**Kick-off: radio-controlled spider toy**

Our gift-shop and toy customers want a remote-controlled black widow spider for play and pranks, for users of eight and up. It should look alive from across a room: dark and furry, with glowing eyes and eight moving legs. We plan 100,000 sets a year, each a spider and a handset. Factory cost should stay under €9 a set without batteries.

**Spider**
- Fits within 340 x 340 mm over the legs and 100 mm high, with the legs anywhere in their motion.
- At most 500 g with batteries, since it will fall off tables and onto feet.
- At least 0.3 m/s on hard indoor floors, which carry hair and fluff.
- Turns round in a passage 400 mm wide.
- Every foot sweeps at least 20 mm, at two strokes a second or more.
- Runs for one hour on batteries that any supermarket sells.
- Withstands 2 N in any direction at the tip of a leg or feeler without lasting harm.
- A held leg or wheel must not burn out a motor.
- Its batteries can be reached only with a tool.

**Handset**
- Forward, reverse, left, right, and a single press for a short demonstration run.
- Works at 10 m, and with the user hidden behind furniture. The spider stops when the command ends.
- At most 120 mm wide, 40 mm thick and 280 mm tall, everything included.
- Its battery can be changed by hand.

The set must pass EN 71 and EN 62115. It mates with nothing except standard batteries. Processes and suppliers are open.

---

**What the brief turns into**

At the 500 g limit the spider weighs 4.9 N. A 26 mm wheel must turn at 220 rpm for 0.3 m/s. A 2 N push at the longest leg's foot, 139 mm from its pivot, gives 278 N·mm.

**1. Roll, and let the legs act**

Real walking loses. A 27 mm foot sweep, used by two alternating sets of legs, needs about 5.6 strokes a second for 0.3 m/s. Each hip would also carry weight at a reach of over 120 mm. Two driven wheels under the forebody carry the toy instead, and the feet hang just clear of the floor.

**2. Two motors, so that it turns on the spot**

One motor with a steered wheel is cheaper. But with that wheel 112 mm behind the axle and turned by 45°, the feet sweep a circle of over 500 mm, too wide for a 400 mm passage. Two wheels on a 42 mm track, driven against each other, turn the spider about its own axle.

The third support is a swivelling castor, 112 mm behind the axle when it trails. It carries about 30% of the weight.
- A fixed roller would scrub sideways: 0.3 x 4.9 N x friction 0.3 x 112 mm = 49 N·mm.
- The tyres can give 0.7 x 4.9 N x friction 0.7 x 21 mm = 50 N·mm, so nothing would be left.
- The castor is an acetal fork with an 8 mm roller and 7.2 mm of trail. The roller's 2 mm pin sits in two slots that open downward and narrow to 1.85 mm below it, so pin and roller snap in and out together.

**3. Motor and gears for the wheels**

- A 130-size motor gives 0.6 mN·m at 9,000 rpm. Stages of 24/8, 32/8 and 30/10 make 36:1, so the wheel turns at 250 rpm, or 0.34 m/s.
- With 70% efficiency a wheel gets 0.6 x 36 x 0.7 = 15 mN·m, or 1.16 N at the tyre. The pair gives 2.3 N, against about 0.25 N of rolling resistance and 0.5 N that the leg drives take.
- At stall the motor gives 2.5 mN·m and the wheel 63 mN·m. That puts 8.4 N on the last mesh: 8.4 / (2.3 x 0.5 x 0.3) = 24 MPa, which acetal carries.
- Each wheel is pressed on a 2 mm steel half axle. At 1.7 N a wheel, 3.9 mm outside its bearing, the weight puts under 10 MPa in the axle. The bearing takes about 2.1 N on 2 x 1.8 mm, or 0.6 MPa, so plain greased bores are enough.

**4. The legs borrow the wheels' gears**

A third motor would need its own gears, leads and driver. The cost aim rules it out. A 22-tooth gear on each axle gear and a 10:20 crown stage turn an upright crank at 170 rpm, or 2.8 strokes a second. The price is that the legs stand still when the wheels do.

- The crank pin runs on a 1.5 mm radius, 10 mm from the two middle pivots. It swings both middle levers about 8.5° each way. A pin and fork pass the motion to each end lever in reverse, so each end leg swings against its neighbour. The two middle legs follow each other about a fifth of a turn of the crank apart.
- The legs are estimated to take 5 N·mm at the crank. Three spring fingers between crank gear and crank slip at about 28 N·mm. A stalled motor could give 2.5 x 52.8 x 0.7 = 92 N·mm, so a leg held near its root slips the clutch first.

**5. Legs that fold aside**

Hinged or rigid legs would need more pieces or would snap. Each leg is one piece of semi-rigid PVC, moulded over a PA6 lever. At 2 N up or down, the lever's section at its inner hole sees 257 / 13.8 = 19 MPa. A groove along the back leaves walls of about 3 mm where a solid leg would be 11 mm thick, which cuts cooling time and weight.

**6. Batteries low in the abdomen**

The motor draw is about 0.7 A at 6 V. AA cells should give roughly 1.5 Ah at that drain. AAA cells give about half, with no reserve over one hour. Four AA cells lie two by two behind the motors, as far forward as the gear case allows, to keep weight on the tyres. A screwed door closes the bay.

**7. Radio without line of sight**

Infrared is cheap but fails behind a sofa. A 27 MHz link needs only a crystal transmitter and a simple super-regenerative receiver. Five tact switches give the five commands. The decoder stops both motors when the signal ends. The handset runs on one 9 V block at 25 mA.

Each motor bridge has its own resettable fuse, which holds 0.4 A and trips at 0.8 A. A stalled motor draws 1 A at 6 V, but under 0.8 A once the cells fall below 4.8 V, and may then heat on without a trip. A smaller fuse is no cure: driving takes about 0.35 A a motor, and a fuse that holds this trips only at about 0.7 A, which a stall no longer draws under 4.2 V. So the receiver also measures each motor's current, across 0.1 Ω in the return of its bridge. The decoder stops a motor that draws over 0.5 A for one second, until the next command. A stall draws more than that down to 0.5 x 6 = 3 V. Below 3 V it escapes, and heats the winding with up to 3 x 0.5 = 1.5 W, twice the 0.35 x 0.35 x 6 = 0.7 W of driving. A long stall on such cells is to be tested. A slipping leg clutch may trip the cut-off too, which only halts that side.

**8. A skin that opens for the levers**

The body is a chassis with a forebody shell and an abdomen dome, all ABS with 1.8 mm walls. The forebody parts at 26 mm height, so the legs drop onto their posts from above and the shell closes over them. One opening a side serves four legs. Glue and flock give the fur. The gears have a closed case of their own, because the leg openings let fluff in.

**How the pieces are made**

- Shells, case, levers, gears, legs, feelers and handset: injection moulded. At 100,000 sets this repays the tools, and it asks for draft, even walls and gates off the running faces or sunk in them.
- One middle lever and one end lever serve four places each, turned over where needed.
- Tyres: natural rubber, pressed and cured.
- Cell contacts: stamped from 0.25 mm spring strip.
- Pins and half axles: cold-formed wire, to be knurled where they are pressed in (not in the model yet).
- Aerial: 1 mm stainless wire, bent to an eye.
- Bought: motors, lamps, switches, ribbon, foam pad, retaining washer and 26 tapping screws, of which 24 are one size. The boards are FR4.

**Leads**

- Motor leads leave through notches between gear case and lid.
- Eye leads run in a trough on the lever plate, clear of the levers.
- Five plugged pairs meet at the receiver over the cells. Its wire aerial coils inside the dome.

**Order of assembly**

1. Press pinions, axle gears and wheels on their shafts; stretch on the tyres. Slide the tail roller on its pin and snap both into the castor fork.
2. Lower axles, gear pins and motors into the case, then crank gears and cranks; close the lid.
3. Fit contacts, ribbon, castor, switch and gear case to the chassis, then the receiver.
4. Set the legs on their posts, screw down the lever plate and glue in the feelers.
5. Close the forebody shell and dome with six screws from below.
6. Load the cells and screw on the door.
7. Build the handset: contacts, pad, switch, aerial and board in the back, buttons in the front; close with four screws.

For service, the door's screw stays captive and a ribbon lifts out the inner cells. Six screws open the body.

**Check against the brief**

- Look: black flock, lit eyes and eight moving legs are provided. A black widow's red hourglass isn't in the model yet and must be added under the abdomen.
- Envelope: met. About 300 x 292 mm at the ends of the swing, 88 mm high (limit 340 x 340 x 100).
- Mass: 370 g estimated; to be weighed. Falls off a table: to be tested.
- Speed: met by calculation at 6 V, 0.34 m/s. It falls as the cells run down. With 4.8 V at the motor and the 0.2 mN·m that driving takes, 0.8 x 9,000 / (1 - 0.6 / 2.5) x (1 - 0.2 / 2) = 8,500 rpm still gives 0.32 m/s. At 4.5 V the same sum gives only just 0.3 m/s, and the cells may sink below that within the hour, so the speed at its end is to be tested. If it fails, the 36:1 gears must be faster.
- Turning: met with a clean castor. The feet sweep a circle of about 330 mm, within 400 mm.
- Leg motion: the rate is met by calculation, 2.8 strokes a second at 6 V. The sweep is to be tested. At the front feet 17° at 123 mm is 36 mm, of which an estimated 27 mm is left after play, but play at its limits in hubs and slots would leave only about 20 mm. Below that, the crank's radius must grow.
- One hour of running: to be tested.
- 2 N at a tip: to be tested. The lever's 19 MPa about doubles at the edge of its hole, near the yield of moist PA6, the link pins see 46 N and the plate over the hubs is held by two screws. Lever, pins and the 3.1 mm ABS posts must be worked out first, and thickened if they yield.
- Held leg or wheel: clutch, fuses and a current cut-off provided. The fuses alone fall short on tired cells, and the cut-off misses a stall below 3 V and depends on the decoder's program; to be tested. If such a stall overheats the winding, the decoder must also stop at low voltage.
- Battery access: met for both. A screw holds the spider's door; the handset's cover slides off when its latch is pressed.
- Commands: five buttons are provided. The demonstration run and the stop at the end of a command depend on the controllers' programs; to be tested.
- Range of 10 m, also from behind furniture: to be tested. The aerial is very short for 27 MHz, so the transmitter needs a loading coil matched to it.
- Handset: met. 100 mm wide, 31 mm thick over the buttons, 250 mm tall with its aerial, within 120, 40 and 280 mm.
- EN 71 and EN 62115: to be tested.
- €9: not costed; quotes are needed before the tools are ordered. The shared leg drive, one-piece legs, repeated levers and simple radio serve it.

Trade-offs I accept, except for hair in the castor:
- The castor fork runs 1.8 mm above the floor, so a rug's edge will stop the toy.
- The castor is open to hair. A jammed roller scrubs like a fixed one and leaves nothing for turning, so the roller snaps out of the fork by hand, pin and all, for cleaning. This one I don't accept; it stays open. Before release the fork and the wheels' hubs must pass tests on hair, or get guards against it. The fork must also pass drops, and its slots must still grip the pin after many cleanings.
- Play in the hubs lets the feet down about 4 mm, which leaves the lowest about 3.5 mm clear. The soft legs' own sag and creep come off this and must be worked out; if a foot would touch, it must be raised.
- All sets share one frequency, so two in a room disturb each other.
- Eight different legs need eight cavities.

design.py (build123d, millimetres) builds the pieces and their assembly, and ends with product, the parts list, where each made piece names the folder of its shop programs. Its other words: bodies: what moves as one, the first standing still; joins: how the copies of a body hold; joints: a tree, each at 0 in the pose drawn; stops: copies that meet at the end of a range; loops: pins that close a linkage; couples: gears, screws, belts and cables; rolls: how it runs on the floor; cables: drawn only; order: each copy with the way it comes from, and how far; show: about six seconds of the product at work; along: threaded on before the wire is fixed; beside: lies by the product; yearly: how many are made in a year; spec: the ratings, loads, sizes and flows of such a product; drives: what moves each axis. Part 1 of 3:

FILE: design.py
"""Radio-controlled spider and its handset. The spider faces -Y; its left side is +X."""
import math
from bisect import bisect
from functools import cache
from itertools import accumulate, cycle, pairwise

from build123d import *


# ---- Mouldings and screws
WALL, DRAFT, LEAD = 1.8, 0.6, 0.3
SMALL_SCREW_D, SMALL_SCREW_L = 2.2, 5.0
SCREW_D, SCREW_L, PILOT_D, CLEAR_D, BOSS_D = 2.6, 8.0, 2.1, 2.9, 5.5
TOWER_D, TOWER_BORE, TOWER_FLOOR, TOWER_CUP = 8.6, 5.6, 1.8, 0.8  # screw wells
GATE_ROOM, GATE_WELL_DRAFT = 0.6, 10.0  # room for a pin gate's scar where a gear or roller runs on its gated face

# Body, legs and feelers are masked, sprayed with glue and flocked; their sizes are those over the pile

# ---- Forebody: rows of (y, half width, bottom, top, fullness above, fullness below)
SEAM_Z, NOSE_DEPTH, WAIST_Y, WAIST_HALF = 26.0, 15.0, 27.0, 24.9
FOREBODY = [(-69, 21.5, 9, 50, 2.2, 2.8), (-42, 27.5, 5, 57, 2.2, 3.0), (-25, 31.5, 4, 59.5, 2.2, 3.4),
            (-8, 32, 4, 57.5, 2.3, 3.6), (8, 29, 4, 52.5, 2.7, 3.9), (20, 24.8, 4, 49.5, 3.2, 4.2),
            (34, 24, 4, 49, 3.2, 4.4), (62, 24, 4, 49, 3.2, 4.4)]
JAW_X, JAW_Y, JAW_R, JAW_UP, JAW_DOWN = 6.0, -63.0, 8.0, 4.5, 14.0
EYE_X, EYE_Y, EYE_Z, LAMP_D, LAMP_PITCH = 5.0, -64.5, 34.0, 3.0, 2.54
HEAD_TOWERS, HEAD_TOWER_Z = [(9.5, -44.5), (-9.5, -44.5)], 42.0

# ---- Abdomen
ABDOMEN_Y, ABDOMEN_R, GIRTH_Z, DOME_H, BOWL_H, BELLY_Z = 63.5, 48.5, 40.0, 45.0, 41.0, 8.5
LIP_W, LIP_H, LIP_GAP, DOME_OVERHANG = 0.95, 2.0, 0.15, 0.55
DOME_TOWERS, DOME_TOWER_Z = [(31, 43), (-31, 43), (24, 96), (-24, 96)], 47.0

# ---- Legs of the left side at mid-swing: hip, knee, shin, ankle and foot.
# They are semi-rigid PVC, Shore D 60, and bend aside by 30 to 60 mm to a newton at the foot. The hubs' play lets the feet down 4 mm, still clear of the floor.
LEGS = [[(42, -51, 28), (56, -78, 76), (65, -115, 66), (70, -148, 44), (62, -149, 8)],
        [(48, -28, 27), (61, -27, 75), (94, -30, 71), (125, -34, 61), (142, -15, 12)],
        [(47, -1, 26), (61, 2, 72), (94, 21, 63), (127, 32, 52), (136, 41, 10)],
        [(42, 19, 29), (52, 25, 84), (75, 71, 78), (90, 121, 68), (69, 131, 8)]]
LEG_D, LEG_BENDS = (9.6, 9.7, 11.0, 10.6, 10.2, 9.8, 7.2), (7.0, 7.5, 11.0, 90.0, 14.0)
GROOVE, GROOVE_DRAFT, GROOVE_ENDS = 0.44, 3.0, (13.5, 5.0)  # a groove of this share of its width cores a leg from behind
GATE_FLAT = 0.2  # on top of each knee
FEELER_AT, FEELER_FAN, FEELER_ROOT, FEELER_W = (14.5, -52.5), -52.0, 3.0, 5.9  # oval, so that it moulds solid
FEELER, FEELER_D, FEELER_BENDS = [(22, -62, 26), (15, -86, 44), (28, -108, 25)], (7.6, 8.6, 8.0, 6.6), (8.0, 12.0)
FEELER_PEG_D, FEELER_PEG_L, FEELER_SEAT_D, FEELER_SEAT_Z = 5.0, 10.0, 7.8, 22.0
NOTCH_W, NOTCH_TOP, WINDOW_Y = 15.0, 39.0, (-42.0, 8.0)  # the flanks' openings for the legs

# ---- Leg linkage
PIVOT_X, PIVOT_PITCH, CRANK_X, CRANK_Y, CRANK_R = 18.0, 12.0, 10.0, -16.0, 1.5
PIVOT_Y = [CRANK_Y + (k - 1.5) * PIVOT_PITCH for k in range(4)]
POSTS = [(side * PIVOT_X, y) for side in (1, -1) for y in PIVOT_Y]
FAN = (-38.0, -12.0, 12.0, 38.0)
LEVER_Z, LEVER_H, LEVEL_GAP, HUB_D, HUB_BORE, POST_D, POST_DRAFT, RUN = 33.0, 6.0, 0.4, 5.8, 3.2, 3.1, 0.5, 0.2
NECK_W, BLADE_W, BLADE_H, BLADE_L, BLADE_HOLE, BLADE_HOLES = 4.8, 3.6, 5.4, 17.5, 1.6, (10.5, 14.5)
CUFF_R, ROOT_R, GLUE_GAP = 7.5, 18.4, 0.1  # a leg runs straight over its blade, from where to where
CRANK_PIN_D, SLOT_WALL, JOURNAL_D, JOURNAL_BORE, CRANK_RIM_D, CRANK_RIM_T = 4.0, 1.8, 9.0, 6.7, 10.8, 0.9
LINK_PIN_D, LINK_ARM_W, FORK_R, PRONG_W = 3.6, 5.8, 8.0, 3.0
FINGERS, FINGER_R, FINGER_T, FINGER_ARC, RIDGES, RIDGE_R, RIDGE_L, SPIGOT_D = 3, 3.3, 0.9, 50.0, 6, 3.05, 1.0, 4.4
CRANK_ARM = math.hypot(PIVOT_X - CRANK_X, PIVOT_PITCH / 2)
CRANK_BEARING = math.degrees(math.atan2(PIVOT_PITCH / 2, CRANK_X - PIVOT_X))  # from the second pivot to the crank
CRANK_ANGLE = {1: CRANK_BEARING - 180, -1: CRANK_BEARING}  # left, right
DECK_HALF, DECK_Y0, DECK_Y1, DECK_Z = 21.5, -38.0, 6.0, 29.5
PLATE_Z, PLATE_T, PLATE_SCREWS = 36.2, 1.5, [(0, -35), (0, -3)]
TROUGH_HALF, TROUGH_H, RIB_T, NOSE_HALF, NOSE_RIB_H = 4.6, 6.5, 1.1, 4.5, 6.0

# ---- Wheel drives: 24/8 x 32/8 x 30/10 = 36:1; cranks 30/22 x 10/20 of the wheels' speed
MODULE, PRESSURE_ANGLE, SHIFT, BACKLASH = 0.5, 20.0, 0.35, 0.12
Z_MOTOR, Z_CROWN, Z_CROWN_PINION, Z_IDLER, Z_IDLER_PINION, Z_AXLE = 8, 24, 8, 32, 10, 30
Z_TAKEOFF, Z_TAKEOFF_PINION, Z_CRANK = 22, 10, 20
WHEEL_D, WHEEL_W, TRACK, RIM_D, TYRE_BORE, RIDGE = 26.0, 5.0, 42.0, 21.0, 20.5, 0.6
SHAFT_D, FREE_BORE, PINION_BORE, KNURL_BORE, PIN_L, AXLE_L = 2.0, 2.12, 1.96, 1.98, 34.0, 23.4
AXLE_X, AXLE_Z, SHAFT_Z, SHAFT_LEAD = (TRACK + WHEEL_W) / 2 - AXLE_L, WHEEL_D / 2, 18.0, 0.2
AXLE_Y = CRANK_Y + math.sqrt((MODULE * (Z_AXLE + Z_TAKEOFF) / 2) ** 2 - (SHAFT_Z - AXLE_Z) ** 2)
IDLER_Y = AXLE_Y + math.sqrt((MODULE * (Z_AXLE + Z_IDLER_PINION) / 2) ** 2 - (SHAFT_Z - AXLE_Z) ** 2)
CROWN_Y = IDLER_Y + MODULE * (Z_IDLER + Z_CROWN_PINION) / 2
GEAR_X, AXLE_GEAR_W, TAKEOFF_W, IDLER_W, DISC_T, GEAR_HUB_D, END_PLAY = 1.5, 2.3, 2.3, 2.0, 1.2, 3.9, 0.15
IDLER_X, CROWN_X, PILLAR_T, PILLAR_W = 4.8, 4.5, 1.5, 4.8
AXLE_GEAR_X = 2.0  # the wheel's hub keeps its gated face off the centre wall
TAKEOFF_GATE_R, TAKEOFF_WELL_D = 3.0, 2.2
MOTOR_X, MOTOR_Y, MOTOR_D, MOTOR_FLATS, MOTOR_L, MOTOR_SHAFT_L = 8.0, CROWN_Y + 12.5, 20.0, 15.0, 25.0, 9.5  # 130 frame
MOTOR_NOSE, MOTOR_TAIL = (6.0, 1.6), (10.0, 2.0)
MOTOR_TAG = (3.5, 22.5, 10.5)  # the tags stand on a flat of the end cap: across, from the front face, and out from the axis
PINION_L, PINION_GAP = 4.8, 2.2  # it reaches just past the crown wheel's teeth, so that it rolls in from above
THRUST_HALF, THRUST_L = 1.7, 7.0  # the pillar that a crank gear stands on
TAKEOFF_L = CRANK_X - THRUST_HALF - END_PLAY - GEAR_X
CASE_HALF, CASE_WALL, CASE_FLOOR, CASE_CHAMFER = 18.0, 1.8, 1.5, 5.0
HUB_END = CASE_HALF - CASE_WALL - END_PLAY
IDLER_L = CASE_HALF - CASE_WALL - GATE_ROOM - GEAR_X
CASE_Y0, CASE_Y1 = CRANK_Y - 9, MOTOR_Y + MOTOR_L + 0.1 + CASE_WALL
CASE_Z0, CASE_Z1 = SHAFT_Z - MOTOR_D / 2 - 0.1 - CASE_FLOOR, SHAFT_Z + MOTOR_D / 2 + 0.1
SUMP_HALF, SUMP_L, SUMP_Z = 6.2, 16.4, 3.3
CASE_SCREWS, CASE_MOUNTS = [(0, -28), (21, 37.5), (-21, 37.5)], [(0, -42), (22.5, 44.5), (-22.5, 44.5)]
DOWELS, DOWEL_D, DOWEL_L = [(-11, CASE_Y0 - 1.8), (0, MOTOR_Y - 3.6)], 2.6, 7.5  # they guide the lid before it reaches the cranks

# ---- Cell bay for four IEC LR6 (AA) cells, 49.2 to 50.5 long, with its door, and the switch
CELL_D, CELL_L, CELL_PITCH = 14.3, 50.3, 14.6
BAY_Y, BAY_W, BAY_HALF, BAY_ROOF_Z, BAY_WALL, CELL_RIB = 72.5, 29.4, 25.6, 39.8, 1.9, (2.8, 4.2)
DOOR_T, DOOR_HALF, DOOR_W, DOOR_SCREW, DOOR_TAB_W, HOOK_X, HOOK_W = 1.8, 30.0, 31.6, (-12, 91.5), 8.0, 25.0, 3.6
RETAINER_D, RETAINER_T, RIBBON_W, RIBBON_T = 5.0, 0.5, 8.0, 0.15
CELL_Z = [BELLY_Z + DOOR_T + 7.4, BELLY_Z + DOOR_T + 7.4 + CELL_PITCH]
CONTACT_T, CONTACT_SLOT, CONTACT_W, CONTACT_X, TAG_W, TAG_L, BARB = 0.25, 0.4, 11.0, 28.6, 2.6, 7.0, 0.25
SHOULDER, SINGLE_SEAT, BRIDGE_SEAT, BRIDGE_W = 5.4, 7.5, 4.8, CONTACT_W + CELL_PITCH + 0.5  # from a cell's axis to the ends of its plate
LEAF_W, LEAF_ROOT, LEAF_R, LEAF_RUNS = 6.0, 5.9, 1.0, ((90.0, 0.25), (82.5, 6.6), (62.5, 2.9))  # (bend, straight)
LEAF_H, LEAF_FREE_H = 3.6, 5.15
SWITCH_AT, SWITCH_Z, SWITCH_H, SWITCH_HOLES, SWITCH_KNOB, SWITCH_KNOB_L, SWITCH_TRAVEL = (-35.0, ABDOMEN_Y), 20.0, 5.5, 15.0, 3.0, 12.0, 3.0
BRIDGE_X = CONTACT_X + 0.22  # the contact that lies across the two lower cells
LOWER_X = (BRIDGE_X - CONTACT_X) / 2
BAY_FRONT = BAY_Y - BAY_W / 2 - BAY_WALL - 0.33  # the bay's outer face at the door
CELL_Y = [BAY_Y - CELL_PITCH / 2, BAY_Y + CELL_PITCH / 2]
SWITCH_SCREWS = [(SWITCH_AT[0], SWITCH_AT[1] + way * SWITCH_HOLES / 2) for way in (1, -1)]

# ---- Tail castor: it carries 30% of the weight, and trails round as the wheels steer
CASTOR_Y, TRAIL, ROLLER_D, ROLLER_W, CHEEK_T, FORK_NOSE, FORK_Z0, FORK_Z1 = 101.0, 7.2, 8.0, 5.0, 1.6, 3.2, 1.8, 6.2
BARREL_D, BARREL_Z, CASTOR_BOSS_D, KING_PIN_D, KING_PIN_L, KING_HEAD_D, KING_HEAD_T = 5.4, 10.8, 6.0, 2.5, 17.0, 4.0, 0.9
ROLLER_GATE_R, ROLLER_WELL_D = 2.3, 1.6
FORK_PLAY = 0.4  # over the king pin's head, so that a short pin still leaves the fork free
PIN_SEAT, PIN_MOUTH = 1.96, 2.52  # the castor pin's slots narrow from their mouths to 1.85 under the seats, so that it snaps in and out
FORK_HALF = ROLLER_W / 2 + RUN + CHEEK_T
KING_PIN_Z = FORK_Z0 + KING_HEAD_T  # under its head

# ---- Receiver
RX_L, RX_W, RX_T, RX_Z, RX_HOLES, BOARD_HOLE = 52.0, 40.0, 1.6, 48.6, [(22, 0), (-22, 0)], 2.8
RX_PLUGS = {"motor left": (16, -16), "eye left": (5.5, -16), "eye right": (-5.5, -16), "motor right": (-16, -16), "cells": (20, 16)}
RX_AERIAL, PLUG_PITCH, WIRE_D = (-23, 16), 2.0, 1.1
RX_SCREWS = [(x, BAY_Y + y) for x, y in RX_HOLES]

# ---- Handset: X across, Y up from its foot, Z toward the thumb, the seam at Z = 0
HAND_AT, HAND_TURN = (205, -95), 35.0
HAND_W, HAND_H, HAND_T, HAND_CORNER, HAND_RIM, HAND_WALL, HAND_DRAFT = 100.0, 90.0, 30.0, 12.0, 7.5, 2.4, 1.0
ARCH_Y, FACE_Z, INNER_Z = HAND_H - HAND_W / 2, HAND_T / 2 - 0.7, HAND_T / 2 - HAND_WALL
BUTTON_D, BUTTON_PITCH, BUTTON_Y, BUTTON_PROUD, BUTTON_TRAVEL, INDICATOR_Y = 11.5, 16.5, 53.0, 1.8, 0.25, 78.5
BUTTONS = {"forward": (0, BUTTON_Y + BUTTON_PITCH), "reverse": (0, BUTTON_Y - BUTTON_PITCH), "left": (-BUTTON_PITCH, BUTTON_Y),
           "right": (BUTTON_PITCH, BUTTON_Y), "demo": (0, BUTTON_Y)}
COLLAR_D, COLLAR_TOP, SLEEVE_D, SLEEVE_Y, SLEEVE_L, CAP_D, CAP_L, CAP_BORE_L = 8.5, 99.0, 4.0, 91.0, 155.0, 6.5, 10.0, 6.0
SLIDER_ANGLE, SLIDER_R, SLIDER_KNOB, SLIDER_TRAVEL, SLIDER_BODY = 28.0, 47.2, 1.5, 2.0, (8.6, 3.7, 3.7)
SLIDER_PLANE = Plane((0, ARCH_Y, 0)).rotated((0, 0, -SLIDER_ANGLE))  # X along the slider's travel, Y outward
AERIAL_D, AERIAL_Y, AERIAL_TIP, AERIAL_EYE_R, AERIAL_KINK, AERIAL_EYE = 1.0, 78.0, 2.5, 2.0, 45.0, 190.0
AERIAL_RUN = SLEEVE_Y + SLEEVE_L + AERIAL_TIP - AERIAL_Y
HAND_TOWERS, HAND_TOWER_Z = [(39, 14), (-39, 14), (34, 57), (-34, 57)], 3.0
FLANGE_T, FLANGE_GAP, TACT_H = 1.0, 0.3, 3.1  # a button stands on its switch, clear of the front
BUTTON_Z = INNER_Z - FLANGE_GAP - FLANGE_T
TX_W, TX_Y0, TX_Y1, TX_T, TX_CORNER, TX_HOLES = 54.0, 31.0, 82.0, 1.2, 14.0, [(15, 67), (-15, 67)]
TX_Z = BUTTON_Z - TACT_H - TX_T
TX_PADS = {"plus": (23.5, 66), "minus": (23.5, 40), "aerial": (-8, 78.5)}
TX_OUTLINE = [(-TX_W / 2, TX_Y0), (TX_W / 2, TX_Y0), (TX_W / 2, TX_Y1 - TX_CORNER), (TX_W / 2 - TX_CORNER, TX_Y1),
              (TX_CORNER - TX_W / 2, TX_Y1), (-TX_W / 2, TX_Y1 - TX_CORNER)]
BLOCK_L, BLOCK_W, BLOCK_T, BLOCK_POLES, BLOCK_Y = 48.5, 26.5, 17.5, 12.7, 21.0  # IEC 6LR61 9 V battery
BLOCK_X, BLOCK_FLOOR_Z = 28.6, TX_Z - 1.7  # its contacts' wall and the bay's floor
PLUS_NECK, PLUS_GUARD = 6.6, 5.9  # only the small pole passes between the shoulders that stand ahead of the plus leaf
PAD_W, PAD_H, PAD_T, PAD_SQUEEZE = 24.0, 14.0, 6.0, 2.0  # foam behind the battery presses it on the leaves, with 2 N each if it is only 46.5 long
BLOCK_END, BLOCK_Z = BLOCK_X - LEAF_H + 0.1 - BLOCK_L, BLOCK_FLOOR_Z - BLOCK_T / 2 - RUN
PAD_X = BLOCK_END + PAD_SQUEEZE - PAD_T
POLE_Y = [BLOCK_Y + BLOCK_POLES / 2, BLOCK_Y - BLOCK_POLES / 2]
COVER_HALF, COVER_Y0, COVER_Y1, RAIL_W, RAIL_T, RAIL_Y = 30.5, 2.6, 36.6, 1.2, 1.1, 12.0
LATCH_W, LATCH_L, LATCH_LIP, LATCH_BARB, LATCH_ROOM = 14.0, 14.5, 8.0, 0.45, 1.5  # the cover slides off only while its barb is pressed in


# ======== Features that many pieces share

def drafted(sketch, base, height, angle=DRAFT, mode=Mode.ADD):
    """A sketch on the plane base, extruded with draft: it narrows on its way, or widens if the angle is negative."""
    pull = base if height > 0 else -base
    with BuildPart(mode=Mode.PRIVATE) as prism:
        extrude(sketch, abs(height), dir=pull.z_dir)
        if angle:
            draft([f for f in prism.faces() if abs(f.normal_at().dot(pull.z_dir)) < 0.5], pull, angle)
    add(prism.part, mode=mode)


def block(x0, x1, y0, y1, z0, z1, r=0.0, draft=DRAFT, mode=Mode.ADD, at=Plane.XY):
    """A rib, pad or pocket that has its size at z0 and narrows toward z1."""
    with BuildSketch(at.offset(z0)) as outline:
        with Locations(((x0 + x1) / 2, (y0 + y1) / 2)):
            RectangleRounded(abs(x1 - x0), abs(y1 - y0), r) if r else Rectangle(abs(x1 - x0), abs(y1 - y0))
    drafted(outline.sketch, at.offset(z0), z1 - z0, draft, mode)


def pegs(d, spots, z0, z1, draft=DRAFT, mode=Mode.ADD, at=Plane.XY):
    """Round bosses or holes that are d across at z0 and narrow toward z1."""
    end = d / 2 - abs(z1 - z0) * math.tan(math.radians(draft))
    radii = (d / 2, end) if z1 > z0 else (end, d / 2)
    with Locations(*[at * Pos(x, y, (z0 + z1) / 2) for x, y in spots]):
        Cone(*radii, abs(z1 - z0), mode=mode) if draft else Cylinder(d / 2, abs(z1 - z0), mode=mode)


def bosses(spots, top, root, d=BOSS_D):
    pegs(d, spots, top, root, -DRAFT)


def holes(d, spots, z0, z1, at=Plane.XY):
    pegs(d, spots, z0, z1, 0, Mode.SUBTRACT, at)


def lead_ins(d, spots, mouth, way, mode=Mode.SUBTRACT):
    """Chamfers at the mouths of holes that run up (1) or down (-1) from there."""
    pegs(d + 2 * LEAD, spots, mouth, mouth + way * (LEAD + 0.1), 45, mode)


def pins(d, spots, root, tip, draft=0.0, lead=LEAD):
    """Pegs with chamfered tips."""
    with BuildPart(mode=Mode.PRIVATE) as part:
        pegs(d, spots, root, tip, draft)
        chamfer(part.edges().group_by(Axis.Z)[-1 if tip > root else 0], lead)
    add(part.part)


def pillar(x0, x1, y0, y1, tip, root):
    """A rib that has its size at its chamfered tip and widens toward its root."""
    with BuildPart(mode=Mode.PRIVATE) as part:
        block(x0, x1, y0, y1, tip, root, draft=-DRAFT)
        chamfer(part.edges().group_by(Axis.Z)[-1 if tip > root else 0], LEAD)
    add(part.part)


def pilots(spots, mouth, floor, at=Plane.XY):
    """Tapered holes for thread-forming screws."""
    pegs(PILOT_D + 0.06, spots, mouth, floor, DRAFT, Mode.SUBTRACT, at)


def gate_well(d, r, face, way, mode=Mode.SUBTRACT):
    """The pocket that a pin gate lies in, up (1) or down (-1) from a face that runs on another piece."""
    pegs(d, [(r, 0)], face, face + way * GATE_ROOM, GATE_WELL_DRAFT, mode)


def towers(spots, top, root):
    """The outside of screw wells; the boss of the other shell seats at top."""
    bosses(spots, top + TOWER_CUP, root, TOWER_D)


def tower_bores(spots, top, root):
    pegs(TOWER_BORE, spots, top - TOWER_FLOOR, root, -DRAFT, Mode.SUBTRACT)
    holes(CLEAR_D, spots, top - TOWER_FLOOR, top)
    pegs(BOSS_D + RUN, spots, top, top + TOWER_CUP, -15, Mode.SUBTRACT)


def both(x, y):
    return [(x, y), (-x, y)]


# ======== The skin

def section(y, half, z0, z1, above, below, slope):
    """The forebody's outline across Y: two superellipses that meet at the seam and lean in from it."""
    edges = []
    for high, power in ((z1 - SEAM_Z, above), (z0 - SEAM_Z, below)):
        lean = min(slope * abs(high), 0.6 * half)
        turns = [k * math.pi / 400 for k in range(401)]
        rise = [abs(math.sin(t)) ** (2 / power) if 0 < k < 400 else 0 for k, t in enumerate(turns)]
        fine = [Vector((half - lean * r) * math.copysign(abs(math.cos(t)) ** (2 / power), math.cos(t)), y, SEAM_Z + high * r) for t, r in zip(turns, rise)]
        run = [0, *accumulate((b - a).length for a, b in zip(fine, fine[1:]))]
        spots = [(bisect(run, s := run[-1] * k / 12) - 1, s) for k in range(1, 12)]
        points = [fine[0], *(fine[i] + (fine[i + 1] - fine[i]) * ((s - run[i]) / (run[i + 1] - run[i])) for i, s in spots), fine[-1]]
        ways = [Vector(-lean, 0, way * high).normalized() * (run[-1] / 12) for way in (1, -1)]
        edges.append(Edge.make_spline(points, ways, parameters=list(range(13)), scale=False))
    return Wire(edges)


def even(rows, count=26):
    """Rows at even steps, on curves that pass through the given ones and never overshoot them."""
    steps = [math.hypot(b[0] - a[0], max(abs(v - u) for u, v in zip(a[1:4], b[1:4]))) for a, b in zip(rows, rows[1:])]
    rates = [[(v - u) / h for u, v in zip(a, b)] for a, b, h in zip(rows, rows[1:], steps)]
    slopes = [rates[0], *([2 * p * q / (p + q) if p * q > 0 else 0 for p, q in zip(a, b)] for a, b in zip(rates, rates[1:])), rates[-1]]
    out = []
    for i in range(count):
        s, k = i * sum(steps) / (count - 1), 0
        while k < len(steps) - 1 and s > steps[k]:
            s, k = s - steps[k], k + 1
        t, h = s / steps[k], steps[k]
        out.append([(1 + 2 * t) * (1 - t) ** 2 * a + t * (1 - t) ** 2 * h * p + t * t * (3 - 2 * t) * b + t * t * (t - 1) * h * q
                    for a, b, p, q in zip(rows[k], rows[k + 1], slopes[k], slopes[k + 1])])
    return out


@cache
def forebody(inset=0.0):
    """Head, waist and keel as one lofted solid, inset from the skin."""
    rows = []
    for k, row in enumerate(FOREBODY):
        a, b = FOREBODY[max(k - 1, 0)], FOREBODY[min(k + 1, len(FOREBODY) - 1)]
        rows.append((row[0], *(row[i] + way * inset * math.hypot(1, (b[i] - a[i]) / (b[0] - a[0])) for i, way in ((1, -1), (2, 1), (3, -1))), *row[4:]))
    y, half, z0, z1, above, below = rows[0]
    nose = [(y + inset + (NOSE_DEPTH - inset) * (1 - math.sqrt(1 - f * f)), half * f, SEAM_Z + (z0 - SEAM_Z) * f, SEAM_Z + (z1 - SEAM_Z) * f, above, below)
            for f in (0.1, 0.2, 0.3, 0.4, 0.5, 0.6, 0.7, 0.8, 0.87, 0.93)]
    rows = even(nose + rows[1:])
    near = [(rows[max(k - 1, 0)], rows[min(k + 1, len(rows) - 1)]) for k in range(len(rows))]
    steep = [min(math.hypot(1, (b[1] - a[1]) / (b[0] - a[0])), 4) for a, b in near]
    return Solid.make_loft([section(*row, math.tan(math.radians(1.5)) * s) for row, s in zip(rows, steep)])


def spheroid(x, y, z, r, height, floor=None, mode=Mode.ADD):
    """Half a spheroid that stands on the plane z, or hangs under it if its height is negative; floor cuts it flat."""
    with BuildSketch(Plane((x, y, z), x_dir=(0, 1, 0), z_dir=(1, 0, 0))) as profile:
        Ellipse(r, abs(height))
        reach = height - math.copysign(0.02, height) if floor is None else floor - z
        with Locations((r, reach / 2)):
            Rectangle(2 * r, abs(reach), mode=Mode.INTERSECT)
    revolve(profile.sketch, Axis((x, y, z), (0, 0, 1)), mode=mode)


@cache
def head(side, inset=0.0):
    """The forebody with its jaws, above (1) or below (-1) the seam."""
    with BuildPart() as part:
        add(forebody(inset))
        block(-60, 60, -90, 90, SEAM_Z, SEAM_Z - 60 * side, draft=0, mode=Mode.SUBTRACT)
        for x, y in both(JAW_X, JAW_Y):
            spheroid(x, y, SEAM_Z, JAW_R - inset, JAW_UP - inset if side > 0 else inset - JAW_DOWN)
    return part.part


def bowl(inset=0.0, mode=Mode.ADD):
    spheroid(0, ABDOMEN_Y, GIRTH_Z, ABDOMEN_R - inset, inset - BOWL_H, BELLY_Z + inset, mode)


def dome(inset=0.0, mode=Mode.ADD):
    spheroid(0, ABDOMEN_Y, GIRTH_Z, ABDOMEN_R + DOME_OVERHANG - inset, DOME_H - inset, mode=mode)


@cache
def belly(inset=0.0):
    """All that lies under the seams: the head's tray, the keel and the abdomen's bowl."""
    keel_end = BAY_Y - DOOR_W / 2 - 0.5 - inset * 0.9
    with BuildPart() as part:
        add(head(-1, inset))
        block(-60, 60, keel_end, 120, BELLY_Z, -5, draft=-2, mode=Mode.SUBTRACT)
        block(-60, 60, keel_end, 120, BELLY_Z, GIRTH_Z, draft=0, mode=Mode.SUBTRACT)
        bowl(inset)
    return part.part


def radial(x, y, z, angle):
    """An upright plane through (x, y, z) whose normal points outward at this angle."""
    out = Vector(1, 0, 0).rotate(Axis.Z, angle)
    return Plane((x, y, z), x_dir=Vector(0, 0, 1).cross(out), z_dir=out)


def sided(side, angle):
    return angle if side > 0 else 180 - angle


def leg_windows(mode):
    """One opening a side for its four legs; its ends follow the first leg and the last."""
    for side in (1, -1):
        for k in (0, -1):
            with BuildSketch(radial(side * PIVOT_X, PIVOT_Y[k], SEAM_Z - 1, sided(side, FAN[k])).offset(3)) as arch:
                Trapezoid(NOTCH_W + 0.6, NOTCH_TOP - SEAM_Z + 1, 88, align=(Align.CENTER, Align.MIN))
                fillet(arch.vertices().group_by(Axis.Y)[-1], 5.5)
            extrude(arch.sketch, 20, mode=mode)
        block(side * PIVOT_X, side * 40, *WINDOW_Y, NOTCH_TOP, SEAM_Z - 1, draft=-2, mode=mode)


def feeler_notches(mode):
    for side in (1, -1):
        pegs(FEELER_D[1] + 0.6, [(0, 0)], 0, 12, 0, mode, radial(side * FEELER_AT[0], FEELER_AT[1], SEAM_Z, sided(side, FEELER_FAN)))


def waist_cut(mode=Mode.SUBTRACT):
    block(-60, 60, WAIST_Y, 120, SEAM_Z - 1, 70, draft=-3, mode=mode)


def make_forebody_shell():
    with BuildPart() as fittings:
        bosses(HEAD_TOWERS, HEAD_TOWER_Z, 65)
        for x, y in both(EYE_X, EYE_Y):
            block(x - 2.6, x + 2.6, y - 5, y, EYE_Z - 2.6, 50, draft=-DRAFT)  # lamp seat
        add(forebody(WALL / 2), mode=Mode.INTERSECT)
    with BuildPart() as part:
        add(head(1))
        add(head(1, WALL), mode=Mode.SUBTRACT)
        waist_cut()
        add(fittings.part)
        pilots(HEAD_TOWERS, HEAD_TOWER_Z, HEAD_TOWER_Z + 10)
        holes(LAMP_D + GLUE_GAP, both(EYE_X, EYE_Z), -EYE_Y - 1, -EYE_Y + 8, Plane.XZ)
        leg_windows(Mode.SUBTRACT)
        feeler_notches(Mode.SUBTRACT)
    return part.part


def make_abdomen_dome():
    with BuildPart() as fittings:
        bosses(DOME_TOWERS, DOME_TOWER_Z, GIRTH_Z + DOME_H)
        dome(WALL / 2, Mode.INTERSECT)
    with BuildPart() as part:
        dome()
        dome(WALL, Mode.SUBTRACT)
        holes(2 * (ABDOMEN_R - WALL + LIP_W + LIP_GAP), [(0, ABDOMEN_Y)], GIRTH_Z, GIRTH_Z + LIP_H + LIP_GAP)
        add(fittings.part)
        for x, y in DOME_TOWERS:
            ceiling = GIRTH_Z + (DOME_H - WALL) * math.sqrt(1 - (math.hypot(x, y - ABDOMEN_Y) / (ABDOMEN_R - WALL)) ** 2)
            pilots([(x, y)], DOME_TOWER_Z, ceiling - 0.5)
        add(forebody(-0.3), mode=Mode.SUBTRACT)  # arch over the waist
    return part.part


def contact_slot(side, x, y, width, seat, mouth, mode, beyond=0.0, neck=None):
    """A T-slot in a bay's end wall: the plate stands against x and on the seat; its leaf comes through the neck, which may run on beyond the seat."""
    neck = neck or width - 1.8
    block(side * (x - PLUS_GUARD - 1), side * x, y - neck / 2, y + neck / 2, seat + beyond, mouth, draft=-DRAFT, mode=mode)
    block(side * (x - CONTACT_SLOT), side * x, y - width / 2 - 0.05, y + width / 2 + 0.05, seat, mouth, draft=-DRAFT, mode=mode)


def door_outline(grow=0.0, z=BELLY_Z):
    with BuildSketch(Plane.XY.offset(z)) as outline:
        with Locations((0, BAY_Y)):
            RectangleRounded(2 * (DOOR_HALF + grow), DOOR_W + 2 * grow, 1 + grow)
        with Locations((DOOR_SCREW[0], DOOR_SCREW[1] - 2)):
            RectangleRounded(DOOR_TAB_W + 2 * grow, DOOR_TAB_W + 4 + 2 * grow, 3 + grow)
    return outline.sketch


def cell_ribs(z, way):
    """The wedges between two cells, on the bay's roof or on the door; the ribbon runs between them."""
    for side in (1, -1):
        block(side * (RIBBON_W / 2 + 1.5), side * (BAY_HALF - 3), BAY_Y - CELL_RIB[0] / 2, BAY_Y + CELL_RIB[0] / 2, z, z + way * CELL_RIB[1], draft=10)


def underside_openings(mode):
    """Cell bay, contact slots, hook notches, wheel slots, the sump's and the switch's windows, and the holes for retainer and king pin."""
    block(-BAY_HALF, BAY_HALF, BAY_Y - BAY_W / 2, BAY_Y + BAY_W / 2, BAY_ROOF_Z, BELLY_Z, draft=-DRAFT, mode=mode)
    for y in CELL_Y:
        contact_slot(-1, CONTACT_X, y, CONTACT_W, CELL_Z[1] + SHOULDER, BELLY_Z, mode, SINGLE_SEAT - SHOULDER)
        contact_slot(1, CONTACT_X, y, CONTACT_W, CELL_Z[1] + SINGLE_SEAT, BELLY_Z, mode)
        block(CONTACT_X - 1, CONTACT_X, y - TAG_W / 2 - RUN, y + TAG_W / 2 + RUN, BAY_ROOF_Z - 0.5, BAY_ROOF_Z + BAY_WALL, draft=0, mode=mode)
    contact_slot(1, BRIDGE_X, BAY_Y, BRIDGE_W, CELL_Z[0] + BRIDGE_SEAT, BELLY_Z, mode)
    pegs(RETAINER_D + 2 * RUN, [DOOR_SCREW], BELLY_Z, BELLY_Z + DOOR_T + RETAINER_T, 0, mode)
    pegs(KING_PIN_D - 0.03, [(0, CASTOR_Y)], BARREL_Z, KING_PIN_Z + KING_PIN_L, 0, mode)
    extrude(door_outline(RUN, BELLY_Z - 1), DOOR_T + 1, mode=mode)
    for side in (1, -1):
        block(side * (HOOK_X - HOOK_W / 2 - RUN), side * (HOOK_X + HOOK_W / 2 + RUN), BAY_FRONT - 0.2, BAY_Y - 10, BELLY_Z + 4, BELLY_Z - 1, draft=-DRAFT, mode=mode)
        x = side * TRACK / 2
        block(x - WHEEL_W / 2 - 0.7, x + WHEEL_W / 2 + 0.7, AXLE_Y - WHEEL_D / 2 - 0.6, AXLE_Y + WHEEL_D / 2 + 0.6, AXLE_Z + 2, 0, 1, -1, mode)
    block(-SUMP_HALF - RUN, SUMP_HALF + RUN, AXLE_Y - SUMP_L / 2 - RUN, AXLE_Y + SUMP_L / 2 + RUN, 7, 0, draft=-1, mode=mode)
    x, y = SWITCH_AT
    block(x - 2, x + 2, y - SWITCH_TRAVEL / 2 - 2, y + SWITCH_TRAVEL / 2 + 2, SWITCH_Z - 1, BELLY_Z - 1, 0.5, -3, mode)


def make_chassis():
    feeler_seats = both(*FEELER_AT)
    with BuildPart() as fittings:
        towers(HEAD_TOWERS, HEAD_TOWER_Z, 0)
        towers(DOME_TOWERS, DOME_TOWER_Z, 0)
        bosses(CASE_MOUNTS, CASE_Z1, 0)
        bosses(feeler_seats, FEELER_SEAT_Z, 0, FEELER_SEAT_D)
        bosses(SWITCH_SCREWS, SWITCH_Z, 0, 4.6)
        bosses([(0, CASTOR_Y)], KING_PIN_Z + KING_PIN_L + WALL, 0, CASTOR_BOSS_D)
        with BuildPart(mode=Mode.PRIVATE) as room:
            add(belly(WALL / 2))
            block(-60, 60, -80, -20, SEAM_Z, 60, draft=0)
            block(-60, 60, 30, 120, GIRTH_Z, 60, draft=0)
        add(room.part, mode=Mode.INTERSECT)
    with BuildPart() as castor_seat:
        bosses([(0, CASTOR_Y)], BARREL_Z + 0.05, SEAM_Z, CASTOR_BOSS_D)
        lead_ins(KING_PIN_D, [(0, CASTOR_Y)], BARREL_Z + 0.05, 1)
        bowl(WALL / 2, Mode.SUBTRACT)
    with BuildPart() as part:
        add(belly())
        add(belly(WALL), mode=Mode.SUBTRACT)
        pegs(2 * (ABDOMEN_R - WALL + LIP_W), [(0, ABDOMEN_Y)], GIRTH_Z, GIRTH_Z + LIP_H, 0)
        holes(2 * (ABDOMEN_R - WALL + 0.02), [(0, ABDOMEN_Y)], GIRTH_Z, GIRTH_Z + LIP_H)
        block(-WAIST_HALF, WAIST_HALF, 5, WAIST_Y + 1, SEAM_Z, GIRTH_Z + 5, draft=-1, mode=Mode.SUBTRACT)
        add([fittings.part, castor_seat.part])
        # cell bay, with the boss of the door's screw and those of the receiver
        half = CONTACT_X + BAY_WALL + 0.7
        block(-half, half, BAY_FRONT, 2 * BAY_Y - BAY_FRONT, BELLY_Z, BAY_ROOF_Z + BAY_WALL, 1.5)
        x, y = DOOR_SCREW
        block(x - DOOR_TAB_W / 2 - 1.4, x + DOOR_TAB_W / 2 + 1.4, y - 8, y + DOOR_TAB_W / 2 + 1.4, BELLY_Z, BELLY_Z + DOOR_T + 1.8, 4.4)
        block(x - BOSS_D / 2, x + BOSS_D / 2, y - 4, y + BOSS_D / 2, BELLY_Z + 1, BELLY_Z + 10, 2.4)
        bosses(RX_SCREWS, RX_Z, BAY_ROOF_Z + 1)
        underside_openings(Mode.SUBTRACT)
        cell_ribs(BAY_ROOF_Z, -1)
        tower_bores(HEAD_TOWERS, HEAD_TOWER_Z, 0)
        tower_bores(DOME_TOWERS, DOME_TOWER_Z, 0)
        pilots(CASE_MOUNTS, CASE_Z1, BELLY_Z + 2.5)
        pilots(RX_SCREWS, RX_Z, BAY_ROOF_Z + 1.4)
        pilots([DOOR_SCREW], BELLY_Z, BELLY_Z + 8.8)
        holes(0.8 * SMALL_SCREW_D, SWITCH_SCREWS, SWITCH_Z - SMALL_SCREW_L - 0.2, SWITCH_Z)
        holes(FEELER_PEG_D + GLUE_GAP, feeler_seats, SEAM_Z - FEELER_PEG_L - 0.5, FEELER_SEAT_Z)
        feeler_notches(Mode.SUBTRACT)
    return part.part


def make_battery_door():
    top = BELLY_Z + DOOR_T
    with BuildPart() as part:
        extrude(door_outline(), DOOR_T)
        cell_ribs(top, 1)
        holes(CLEAR_D, [DOOR_SCREW], BELLY_Z, top)
        for side in (1, -1):
            x0, x1 = side * (HOOK_X - HOOK_W / 2), side * (HOOK_X + HOOK_W / 2)
            block(x0, x1, BAY_FRONT + 0.4, BAY_Y - DOOR_W / 2 + 1, BELLY_Z, top + 0.3, draft=0)
            block(x0, x1, BAY_FRONT - 2.4, BAY_Y - DOOR_W / 2 + 1, BELLY_Z + WALL + 0.05, BELLY_Z + WALL + 1.5, draft=0)
    return part.part


# ======== Legs and feelers

def limb_path(points, bends):
    """Straight runs joined by arcs: the centre line of a limb."""
    edges, start = [], points[0]
    for a, b, c, r in zip(points, points[1:], points[2:], bends):
        u, v = (b - a).normalized(), (c - b).normalized()
        run = r * math.tan(math.radians(u.get_angle(v)) / 2)
        edges += [Edge.make_line(start, b - u * run), Edge.make_tangent_arc(b - u * run, u, b + v * run)]
        start = b + v * run
    return Wire(edges + [Edge.make_line(start, points[-1])])


def limb_section(path, diameters, run):
    """The plane across a limb after this run, with X in its parting face, and the limb's diameter there."""
    edges = path.order_edges()
    ends = list(accumulate(e.length for e in edges))
    marks = [0, *(end - e.length / 2 for e, end in zip(edges[1::2], ends[1::2])), ends[-1]]
    i = min(bisect(marks, run), len(marks) - 1)
    d = diameters[i - 1] + (diameters[i] - diameters[i - 1]) * (run - marks[i - 1]) / (marks[i] - marks[i - 1])
    way = path.tangent_at(run / ends[-1])
    return Plane(path.position_at(run / ends[-1]), x_dir=Vector(0, 1, 0).cross(way), z_dir=way), d


def lofted(stretches):
    """One solid through rows of sections; each row begins where the one before it ends."""
    skin = [face for sections in stretches for face in Solid.make_loft([s.outer_wire() for s in sections]).faces()[:-2]]
    return Solid(Shell([stretches[0][0], *skin, stretches[-1][-1]])).fix()


def limb_stations(path, start, end):
    """Runs along a limb at which it has a section: a row of two for each straight, and of five for each bend."""
    ends = [0, *accumulate(e.length for e in path.order_edges())]
    spans = [(max(a, start), min(b, end), steps) for (a, b), steps in zip(pairwise(ends), cycle((1, 4))) if b > start]
    return [[a + (b - a) * k / steps for k in range(steps + 1)] for a, b, steps in spans]


def limb(path, diameters, profile):
    """profile(d) lofted along each run and bend of the path, and over a blunt tip."""
    blunt = 0.4 * diameters[-1]
    stretches = [[(run, 0) for run in row] for row in limb_stations(path, 0, path.length - blunt)]
    stretches.append([(path.length - blunt * (1 - math.sin(t)), 2 * blunt * (1 - math.cos(t))) for t in map(math.radians, range(0, 81, 20))])
    return lofted([[at * profile(d - less) for run, less in row for at, d in [limb_section(path, diameters, run)]] for row in stretches])


def seen_from(origin, fan, points, side):
    """Points of the left side in a limb's own frame, with X along its root; mirrored for the right side."""
    turned = [(Vector(p) - Vector(origin)).rotate(Axis.Z, -fan) for p in points]
    return [Vector(p.X, side * p.Y, p.Z) for p in turned]


def leg_points(k):
    return [Vector(x, 0, 0) for x in (CUFF_R, ROOT_R)] + seen_from((PIVOT_X, PIVOT_Y[k], LEVER_Z), FAN[k], LEGS[k], 1)


def feeler_points(side):
    return [Vector(-FEELER_ROOT, 0, 0)] + seen_from((*FEELER_AT, SEAM_Z), FEELER_FAN, FEELER, side)


@cache
def leg_skin(k):
    """A left leg's tapered runs, its bends and its blunt foot."""
    edges = limb_path(leg_points(k), LEG_BENDS).order_edges()
    with BuildPart() as part:
        for n, edge in enumerate(edges):
            start, end, way = LEG_D[(n + 1) // 2] / 2, LEG_D[n // 2 + 1] / 2, edge % 0
            across = Plane(edge @ 0, x_dir=Vector(0, 1, 0) - way * way.Y, z_dir=way)
            if n % 2:
                with BuildSketch(across) as ring:
                    Circle(start)
                revolve(ring.sketch, Axis(edge.arc_center, way.cross(edge % 1)), way.get_angle(edge % 1), clean=False)
            else:
                with BuildPart(mode=Mode.PRIVATE) as run:
                    with Locations(across):
                        Cone(start, end, edge.length, align=(Align.NONE, Align.NONE, Align.MIN))
                    if n == len(edges) - 1:
                        fillet(run.faces().sort_by(Axis(across.origin, way))[-1].edges(), 0.8 * end)
                add(run.part, clean=False)
        top = part.part.bounding_box().max.Z
        add(Pos(0, 0, top - GATE_FLAT + 1) * Box(400, 400, 2, mode=Mode.PRIVATE), mode=Mode.SUBTRACT, clean=False)
    return part.part


def groove_section(d):
    r, top, lean = GROOVE * d / 2, 0.75 * d, math.tan(math.radians(GROOVE_DRAFT))
    with BuildSketch() as section:
        with BuildLine():
            floor = CenterArc((0, 0), r, 180 + GROOVE_DRAFT, 180 - 2 * GROOVE_DRAFT)
            Polyline(floor @ 0, (-r - top * lean, top), (r + top * lean, top), floor @ 1)
        make_face()
    return section.face()


@cache
def leg_groove(k):
    """It is open toward +Y, and its two ends lean."""
    path = limb_path(leg_points(k), LEG_BENDS)
    start, end = GROOVE_ENDS[0], path.length - GROOVE_ENDS[1]

    def section(run):
        at, d = limb_section(path, LEG_D, run)
        upright = Plane(at.origin, x_dir=at.x_dir, z_dir=at.x_dir.cross(Vector(0, 1, 0)))
        return upright * (Rot(8 * (math.isclose(run, end) - math.isclose(run, start)), 0, 0) * groove_section(d))

    return lofted([[section(run) for run in row] for row in limb_stations(path, start, end)])


@cache
def leg(k):
    """A left leg, moulded in one piece round its lever's blade and through the blade's two holes."""
    with BuildPart() as part:
        add(leg_skin(k), clean=False)
        add([leg_groove(k), blade()], mode=Mode.SUBTRACT, clean=False)
    return part.part


def mirrored(shape):
    return shape.mirror(Plane.XZ)


def make_leg_1_left():
    return leg(0)


def make_leg_2_left():
    return leg(1)


def make_leg_3_left():
    return leg(2)


def make_leg_4_left():
    return leg(3)


def make_leg_1_right():
    return mirrored(leg(0))


def make_leg_2_right():
    return mirrored(leg(1))


def make_leg_3_right():
    return mirrored(leg(2))


def make_leg_4_right():
    return mirrored(leg(3))


@cache
def make_feeler_left():
    oval = lambda d: Face(Wire([Edge.make_ellipse(d / 2, min(FEELER_W, 0.9 * d) / 2, start_angle=a, end_angle=a + 180) for a in (0, 180)]))
    with BuildPart() as part:
        add(limb(limb_path(feeler_points(1), FEELER_BENDS), FEELER_D, oval))
        pegs(FEELER_PEG_D, [(0, 0)], 0, -FEELER_PEG_L, 0)
        chamfer(part.faces().filter_by(Plane.XY).sort_by(Axis.Z)[0].edges(), 0.4)
    return part.part


def make_feeler_right():
    return mirrored(make_feeler_left())


# ======== Leg linkage: the crank swings the two middle levers, and each of these its neighbour the other way

@cache
def blade():
    """The end of a lever that its leg is moulded on."""
    with BuildPart() as part:
        with BuildSketch():
            edge = [(1.2, -NECK_W / 2), (CUFF_R, -NECK_W / 2), (BLADE_L, -BLADE_W / 2)]
            Polygon(*edge, *((x, -y) for x, y in reversed(edge)), align=None)
            with Locations(*[(x, 0) for x in BLADE_HOLES]):
                Circle(BLADE_HOLE / 2, mode=Mode.SUBTRACT)
        extrude(amount=BLADE_H / 2, both=True)
    return part.part


def lever(level, arms):
    """Hub and blade, with arms on the lower (-1) or upper (1) level. The other corner of the deck takes it turned over."""
    parting = level * LEVEL_GAP / 2
    with BuildPart() as part:
        add(blade())
        for end in (1, -1):
            pegs(HUB_D, [(0, 0)], parting, end * LEVER_H / 2)
        extrude(arms.moved(Pos(0, 0, parting)), level * (LEVER_H - LEVEL_GAP) / 2)
        holes(HUB_BORE, [(0, 0)], -LEVER_H, LEVER_H)
        for end in (1, -1):
            lead_ins(HUB_BORE, [(0, 0)], end * LEVER_H / 2, -end)
    return part.part


def arm(angle, start, end, width, mode=Mode.ADD):
    with Locations(Rot(0, 0, angle) * Pos((start + end) / 2, 0)):
        SlotCenterToCenter(end - start, width, mode=mode)


@cache
def make_middle_lever():
    to_crank, to_fork, slot = CRANK_BEARING - FAN[1], -90 - FAN[1], CRANK_PIN_D + RUN
    with BuildSketch() as arms:
        arm(to_crank, 0, CRANK_ARM + CRANK_R + 0.2, slot + 2 * SLOT_WALL)
        arm(to_crank, CRANK_ARM - CRANK_R - 0.2, CRANK_ARM + CRANK_R + 0.2, slot, Mode.SUBTRACT)
        arm(to_fork, 0, PIVOT_PITCH / 2, LINK_ARM_W)
    with BuildPart() as part:
        add(lever(-1, arms.sketch))
        pin = Vector(PIVOT_PITCH / 2, 0).rotate(Axis.Z, to_fork)
        pins(LINK_PIN_D, [(pin.X, pin.Y)], -LEVEL_GAP / 2, LEVER_H / 2 - 0.1, lead=0.5)
    return part.part


@cache
def make_end_lever():
    to_pin, slot = 90 - FAN[0], LINK_PIN_D + RUN
    with BuildSketch() as fork:
        arm(to_pin, 0, FORK_R, slot + 2 * PRONG_W)
        Circle(FORK_R, mode=Mode.INTERSECT)
        arm(to_pin, PIVOT_PITCH / 2 - 0.4, FORK_R, slot, Mode.SUBTRACT)
    return lever(1, fork.sketch)

def make_lever_plate():
    with BuildPart() as part:
        block(-DECK_HALF, DECK_HALF, DECK_Y0 - 0.5, DECK_Y1 + 0.5, 0, PLATE_T, 3.5, 0)
        for side in (1, -1):  # a trough keeps the eyes' leads away from the levers
            block(side * TROUGH_HALF, side * (TROUGH_HALF + RIB_T), DECK_Y0 + 1, DECK_Y1 - 1, PLATE_T, PLATE_T + TROUGH_H)
        holes(TOWER_BORE, CASE_SCREWS[:1], 0, PLATE_T)  # reaches the case's front screw
        holes(HUB_BORE, POSTS, 0, PLATE_T)
        lead_ins(HUB_BORE, POSTS, 0, 1)
        holes(CLEAR_D, PLATE_SCREWS, 0, PLATE_T)
    return part.part


# ======== Gears, shafts and wheels

def half_tooth(z, shift, r):
    """Half the angle of an involute tooth at radius r."""
    alpha = math.radians(PRESSURE_ANGLE)
    base = MODULE * z / 2 * math.cos(alpha)
    there = math.acos(base / max(r, base))
    return (math.pi / 2 + 2 * shift * math.tan(alpha) - BACKLASH / 2 / MODULE) / z + math.tan(alpha) - alpha - math.tan(there) + there


def tip_radius(z, shift):
    return MODULE * (z / 2 + shift + (0.8 if shift > 0 else 1))


def teeth(z, shift, z0, z1):
    """A spur gear from z0 to z1, with a tooth on +X."""
    tip, root = tip_radius(z, shift), MODULE * (z / 2 + shift - 1.25)
    foot = max(root, MODULE * z / 2 * math.cos(math.radians(PRESSURE_ANGLE)))
    spot = lambda r, k, way: Vector(r, 0).rotate(Axis.Z, math.degrees(2 * math.pi * k / z + way * half_tooth(z, shift, r)))
    with BuildSketch(Plane.XY.offset(z0)) as outline:
        with BuildLine():
            for k in range(z):
                for way in (-1, 1):
                    ThreePointArc(*(spot(r, k, way) for r in (foot, (foot + tip) / 2, tip)))
                    if foot > root:
                        Line(spot(root, k, way), spot(foot, k, way))
                Line(spot(tip, k, -1), spot(tip, k, 1))
                Line(spot(root, k, 1), spot(root, k + 1, -1))
        make_face()
    extrude(outline.sketch, z1 - z0, dir=(0, 0, 1))


def crown_root(z_pinion):
    """From a pinion's axis to the disc of its crown wheel."""
    return tip_radius(z_pinion, SHIFT) + 0.22


def crown_radius(z):
    return MODULE * z / 2 * 1.16 + 0.1


def crown(z, z_pinion, disc):
    """A crown wheel: a disc from z = disc up, whose teeth hang down toward a pinion, one of them on +X."""
    pitch, root, tip = MODULE * z / 2, crown_root(z_pinion), MODULE * (z_pinion / 2 + SHIFT - 0.85)
    sections = []
    for r in (0.98 * pitch, 1.06 * pitch, 1.16 * pitch):
        rolls = r * z_pinion / z
        slope = math.tan(math.acos(pitch * math.cos(math.radians(PRESSURE_ANGLE)) / r))
        half = lambda h: min(rolls * (math.pi / z_pinion - half_tooth(z_pinion, SHIFT, rolls)) - BACKLASH / 1.5 + (h - rolls) * slope, 0.44 * r * 2 * math.pi / z)
        sections.append(Wire.make_polygon([(r, way * max(half(h), 0.08), disc - root + h) for way, h in ((1, tip), (1, root), (-1, root), (-1, tip))]))
    tooth = Solid.make_loft(sections, ruled=True)
    pegs(2 * crown_radius(z), [(0, 0)], disc, disc + DISC_T, 0)
    add([tooth.rotate(Axis.Z, 360 * k / z) for k in range(z)])


def press_bore(d, z0, z1):
    """A bore that grips a 2 mm shaft, which enters at z1."""
    holes(d, [(0, 0)], z0, z1)
    pegs(d + 0.4, [(0, 0)], z1, z1 - math.copysign(0.3, z1 - z0), 40, Mode.SUBTRACT)


CROWN_DISC = MOTOR_X + crown_root(Z_MOTOR) - CROWN_X
CRANK_Z = SHAFT_Z + crown_root(Z_TAKEOFF_PINION)
CLUTCH_Z = CRANK_Z + DISC_T
CLUTCH_H = CASE_Z1 - CLUTCH_Z


@cache
def make_motor_pinion():
    with BuildPart() as part:
        teeth(Z_MOTOR, SHIFT, 0, PINION_L)
        press_bore(PINION_BORE, PINION_L, 0)
    return part.part


@cache
def make_crown_gear():
    with BuildPart() as part:
        teeth(Z_CROWN_PINION, SHIFT, 0, CROWN_DISC)
        crown(Z_CROWN, Z_MOTOR, CROWN_DISC)
        pegs(GEAR_HUB_D + 0.1, [(0, 0)], CROWN_DISC + DISC_T, HUB_END - CROWN_X)
        holes(FREE_BORE, [(0, 0)], 0, HUB_END)
    return part.part


@cache
def make_idler_gear():
    wheel = IDLER_X - GEAR_X
    with BuildPart() as part:
        teeth(Z_IDLER_PINION, SHIFT, 0, wheel)
        teeth(Z_IDLER, -SHIFT, wheel, wheel + IDLER_W)
        pegs(GEAR_HUB_D + 0.2, [(0, 0)], wheel + IDLER_W, IDLER_L)
        holes(FREE_BORE, [(0, 0)], 0, HUB_END)
    return part.part


@cache
def make_axle_gear():
    with BuildPart() as part:
        teeth(Z_AXLE, -SHIFT, 0, AXLE_GEAR_W)
        press_bore(KNURL_BORE, 0, AXLE_GEAR_W)
    return part.part


@cache
def make_takeoff_gear():
    with BuildPart() as part:
        teeth(Z_TAKEOFF, SHIFT, 0, TAKEOFF_W)
        teeth(Z_TAKEOFF_PINION, SHIFT, TAKEOFF_W, TAKEOFF_L)
        holes(FREE_BORE, [(0, 0)], 0, TAKEOFF_L)
        gate_well(TAKEOFF_WELL_D, TAKEOFF_GATE_R, 0, 1)
    return part.part


@cache
def make_crank_gear():
    """A crown wheel with the clutch's three fingers on its back."""
    with BuildPart() as finger:
        with BuildSketch(Plane.XZ):
            root, tip, lean = DISC_T, DISC_T + CLUTCH_H - END_PLAY, CLUTCH_H * math.tan(math.radians(DRAFT))
            Polygon((FINGER_R - FINGER_T, root), (FINGER_R, root), (FINGER_R - lean, tip - LEAD), (FINGER_R - lean - LEAD, tip), (FINGER_R - FINGER_T + lean, tip), align=None)
        revolve(axis=Axis.Z, revolution_arc=FINGER_ARC)
        draft(finger.faces().filter_by(GeomType.PLANE).filter_by(lambda f: abs(f.normal_at().Z) < 0.1), Plane.XY.offset(root), DRAFT)
    with BuildPart() as part:
        crown(Z_CRANK, Z_TAKEOFF_PINION, 0)
        holes(SPIGOT_D + RUN, [(0, 0)], 0, DISC_T)
        with PolarLocations(0, FINGERS, -FINGER_ARC / 2):
            add(finger.part)
    return part.part


@cache
def make_crank():
    """A cup that runs in the lid, with the crank pin on top and the clutch's ridges inside."""
    top, flank = DECK_Z - CLUTCH_Z, 0.5
    with BuildPart() as part:
        pegs(CRANK_RIM_D, [(0, 0)], 0, CRANK_RIM_T, 0)
        pins(JOURNAL_D, [(0, 0)], CRANK_RIM_T, top, DRAFT, 0.5)
        pins(CRANK_PIN_D, [(CRANK_R, 0)], top, PLATE_Z - 0.3 - CLUTCH_Z, lead=0.5)
        pegs(JOURNAL_BORE, [(0, 0)], 0, CLUTCH_H, mode=Mode.SUBTRACT)
        lead_ins(JOURNAL_BORE, [(0, 0)], 0, 1)
        with BuildSketch(Plane.XY.offset(CLUTCH_H)):
            with PolarLocations(RIDGE_R, RIDGES, 180 / RIDGES):
                Polygon((0, 0.05), (0, -0.05), (flank, -flank - 0.05), (flank, flank + 0.05), align=None)
        extrude(amount=RIDGE_L, dir=(0, 0, -1))
    return part.part


def shaft(length):
    with BuildPart() as part:
        pegs(SHAFT_D, [(0, 0)], 0, length, 0)
        chamfer(part.edges().filter_by(GeomType.CIRCLE), SHAFT_LEAD)
    return part.part


@cache
def make_half_axle():
    return shaft(AXLE_L)


@cache
def make_gear_pin():
    return shaft(PIN_L)


def rim_ridge(mode):
    pegs(RIM_D + 2 * RIDGE, [(0, 0)], -0.8, 0.8, 0, mode)


@cache
def make_wheel():
    inboard = CASE_HALF + END_PLAY - TRACK / 2
    with BuildPart() as part:
        pegs(RIM_D, [(0, 0)], -WHEEL_W / 2, WHEEL_W / 2, 0)
        rim_ridge(Mode.ADD)
        for way, end in ((1, WHEEL_W / 2), (-1, inboard)):
            pegs(RIM_D - 2.8, [(0, 0)], way * 0.7, way * WHEEL_W / 2, -2, Mode.SUBTRACT)
            pegs(5.2, [(0, 0)], way * 0.7, end, 2)
        press_bore(KNURL_BORE, WHEEL_W / 2, inboard)
    return part.part


@cache
def make_tyre():
    with BuildPart() as part:
        pegs(WHEEL_D, [(0, 0)], -WHEEL_W / 2, WHEEL_W / 2, 0)
        fillet(part.edges().filter_by(GeomType.CIRCLE), 1.0)
        holes(TYRE_BORE, [(0, 0)], -WHEEL_W, WHEEL_W)
        rim_ridge(Mode.SUBTRACT)
    return part.part


@cache
def make_tail_roller():
    with BuildPart() as part:
        for way in (1, -1):
            pegs(ROLLER_D, [(0, 0)], 0, way * ROLLER_W / 2, 2)
        chamfer(part.faces().filter_by(Plane.XY).edges(), 0.6)
        holes(SHAFT_D + RUN, [(0, 0)], -ROLLER_W, ROLLER_W)
        gate_well(ROLLER_WELL_D, ROLLER_GATE_R, ROLLER_W / 2, -1)
    return part.part


def make_castor_fork():
    gap = FORK_HALF - CHEEK_T
    with BuildPart() as part:
        with BuildSketch(Plane.XY.offset(FORK_Z0)) as plan:
            Polygon((-FORK_HALF, -FORK_NOSE), (FORK_HALF, -FORK_NOSE), (FORK_HALF, TRAIL + 2.2), (-FORK_HALF, TRAIL + 2.2), align=None)
            fillet(plan.vertices().group_by(Axis.Y)[0], FORK_NOSE)
            with Locations((0, TRAIL)):
                Rectangle(2 * gap, ROLLER_D + 0.8, mode=Mode.SUBTRACT)
        drafted(plan.sketch, Plane.XY.offset(FORK_Z0), FORK_Z1 - FORK_Z0)
        pins(BARREL_D, [(0, 0)], FORK_Z1, BARREL_Z, DRAFT, 0.6)
        king_pin_room(Mode.SUBTRACT)
        holes(PIN_SEAT, [(TRAIL, ROLLER_D / 2)], -FORK_HALF, FORK_HALF, Plane.YZ)
        block(-FORK_HALF - 1, FORK_HALF + 1, TRAIL - PIN_MOUTH / 2, TRAIL + PIN_MOUTH / 2, FORK_Z0, ROLLER_D / 2, draft=10, mode=Mode.SUBTRACT)
    return part.part


def king_pin_room(mode):
    pegs(KING_HEAD_D + 2 * RUN, [(0, 0)], FORK_Z0, KING_PIN_Z + FORK_PLAY, 0, mode)
    pegs(KING_PIN_D + END_PLAY, [(0, 0)], FORK_Z0, BARREL_Z, 0, mode)


def make_king_pin():
    with BuildPart() as part:
        pins(KING_PIN_D, [(0, 0)], 0, KING_PIN_L)
        pins(KING_HEAD_D, [(0, 0)], 0, -KING_HEAD_T, lead=SHAFT_LEAD)
    return part.part


def make_castor_pin():
    return shaft(2 * FORK_HALF)
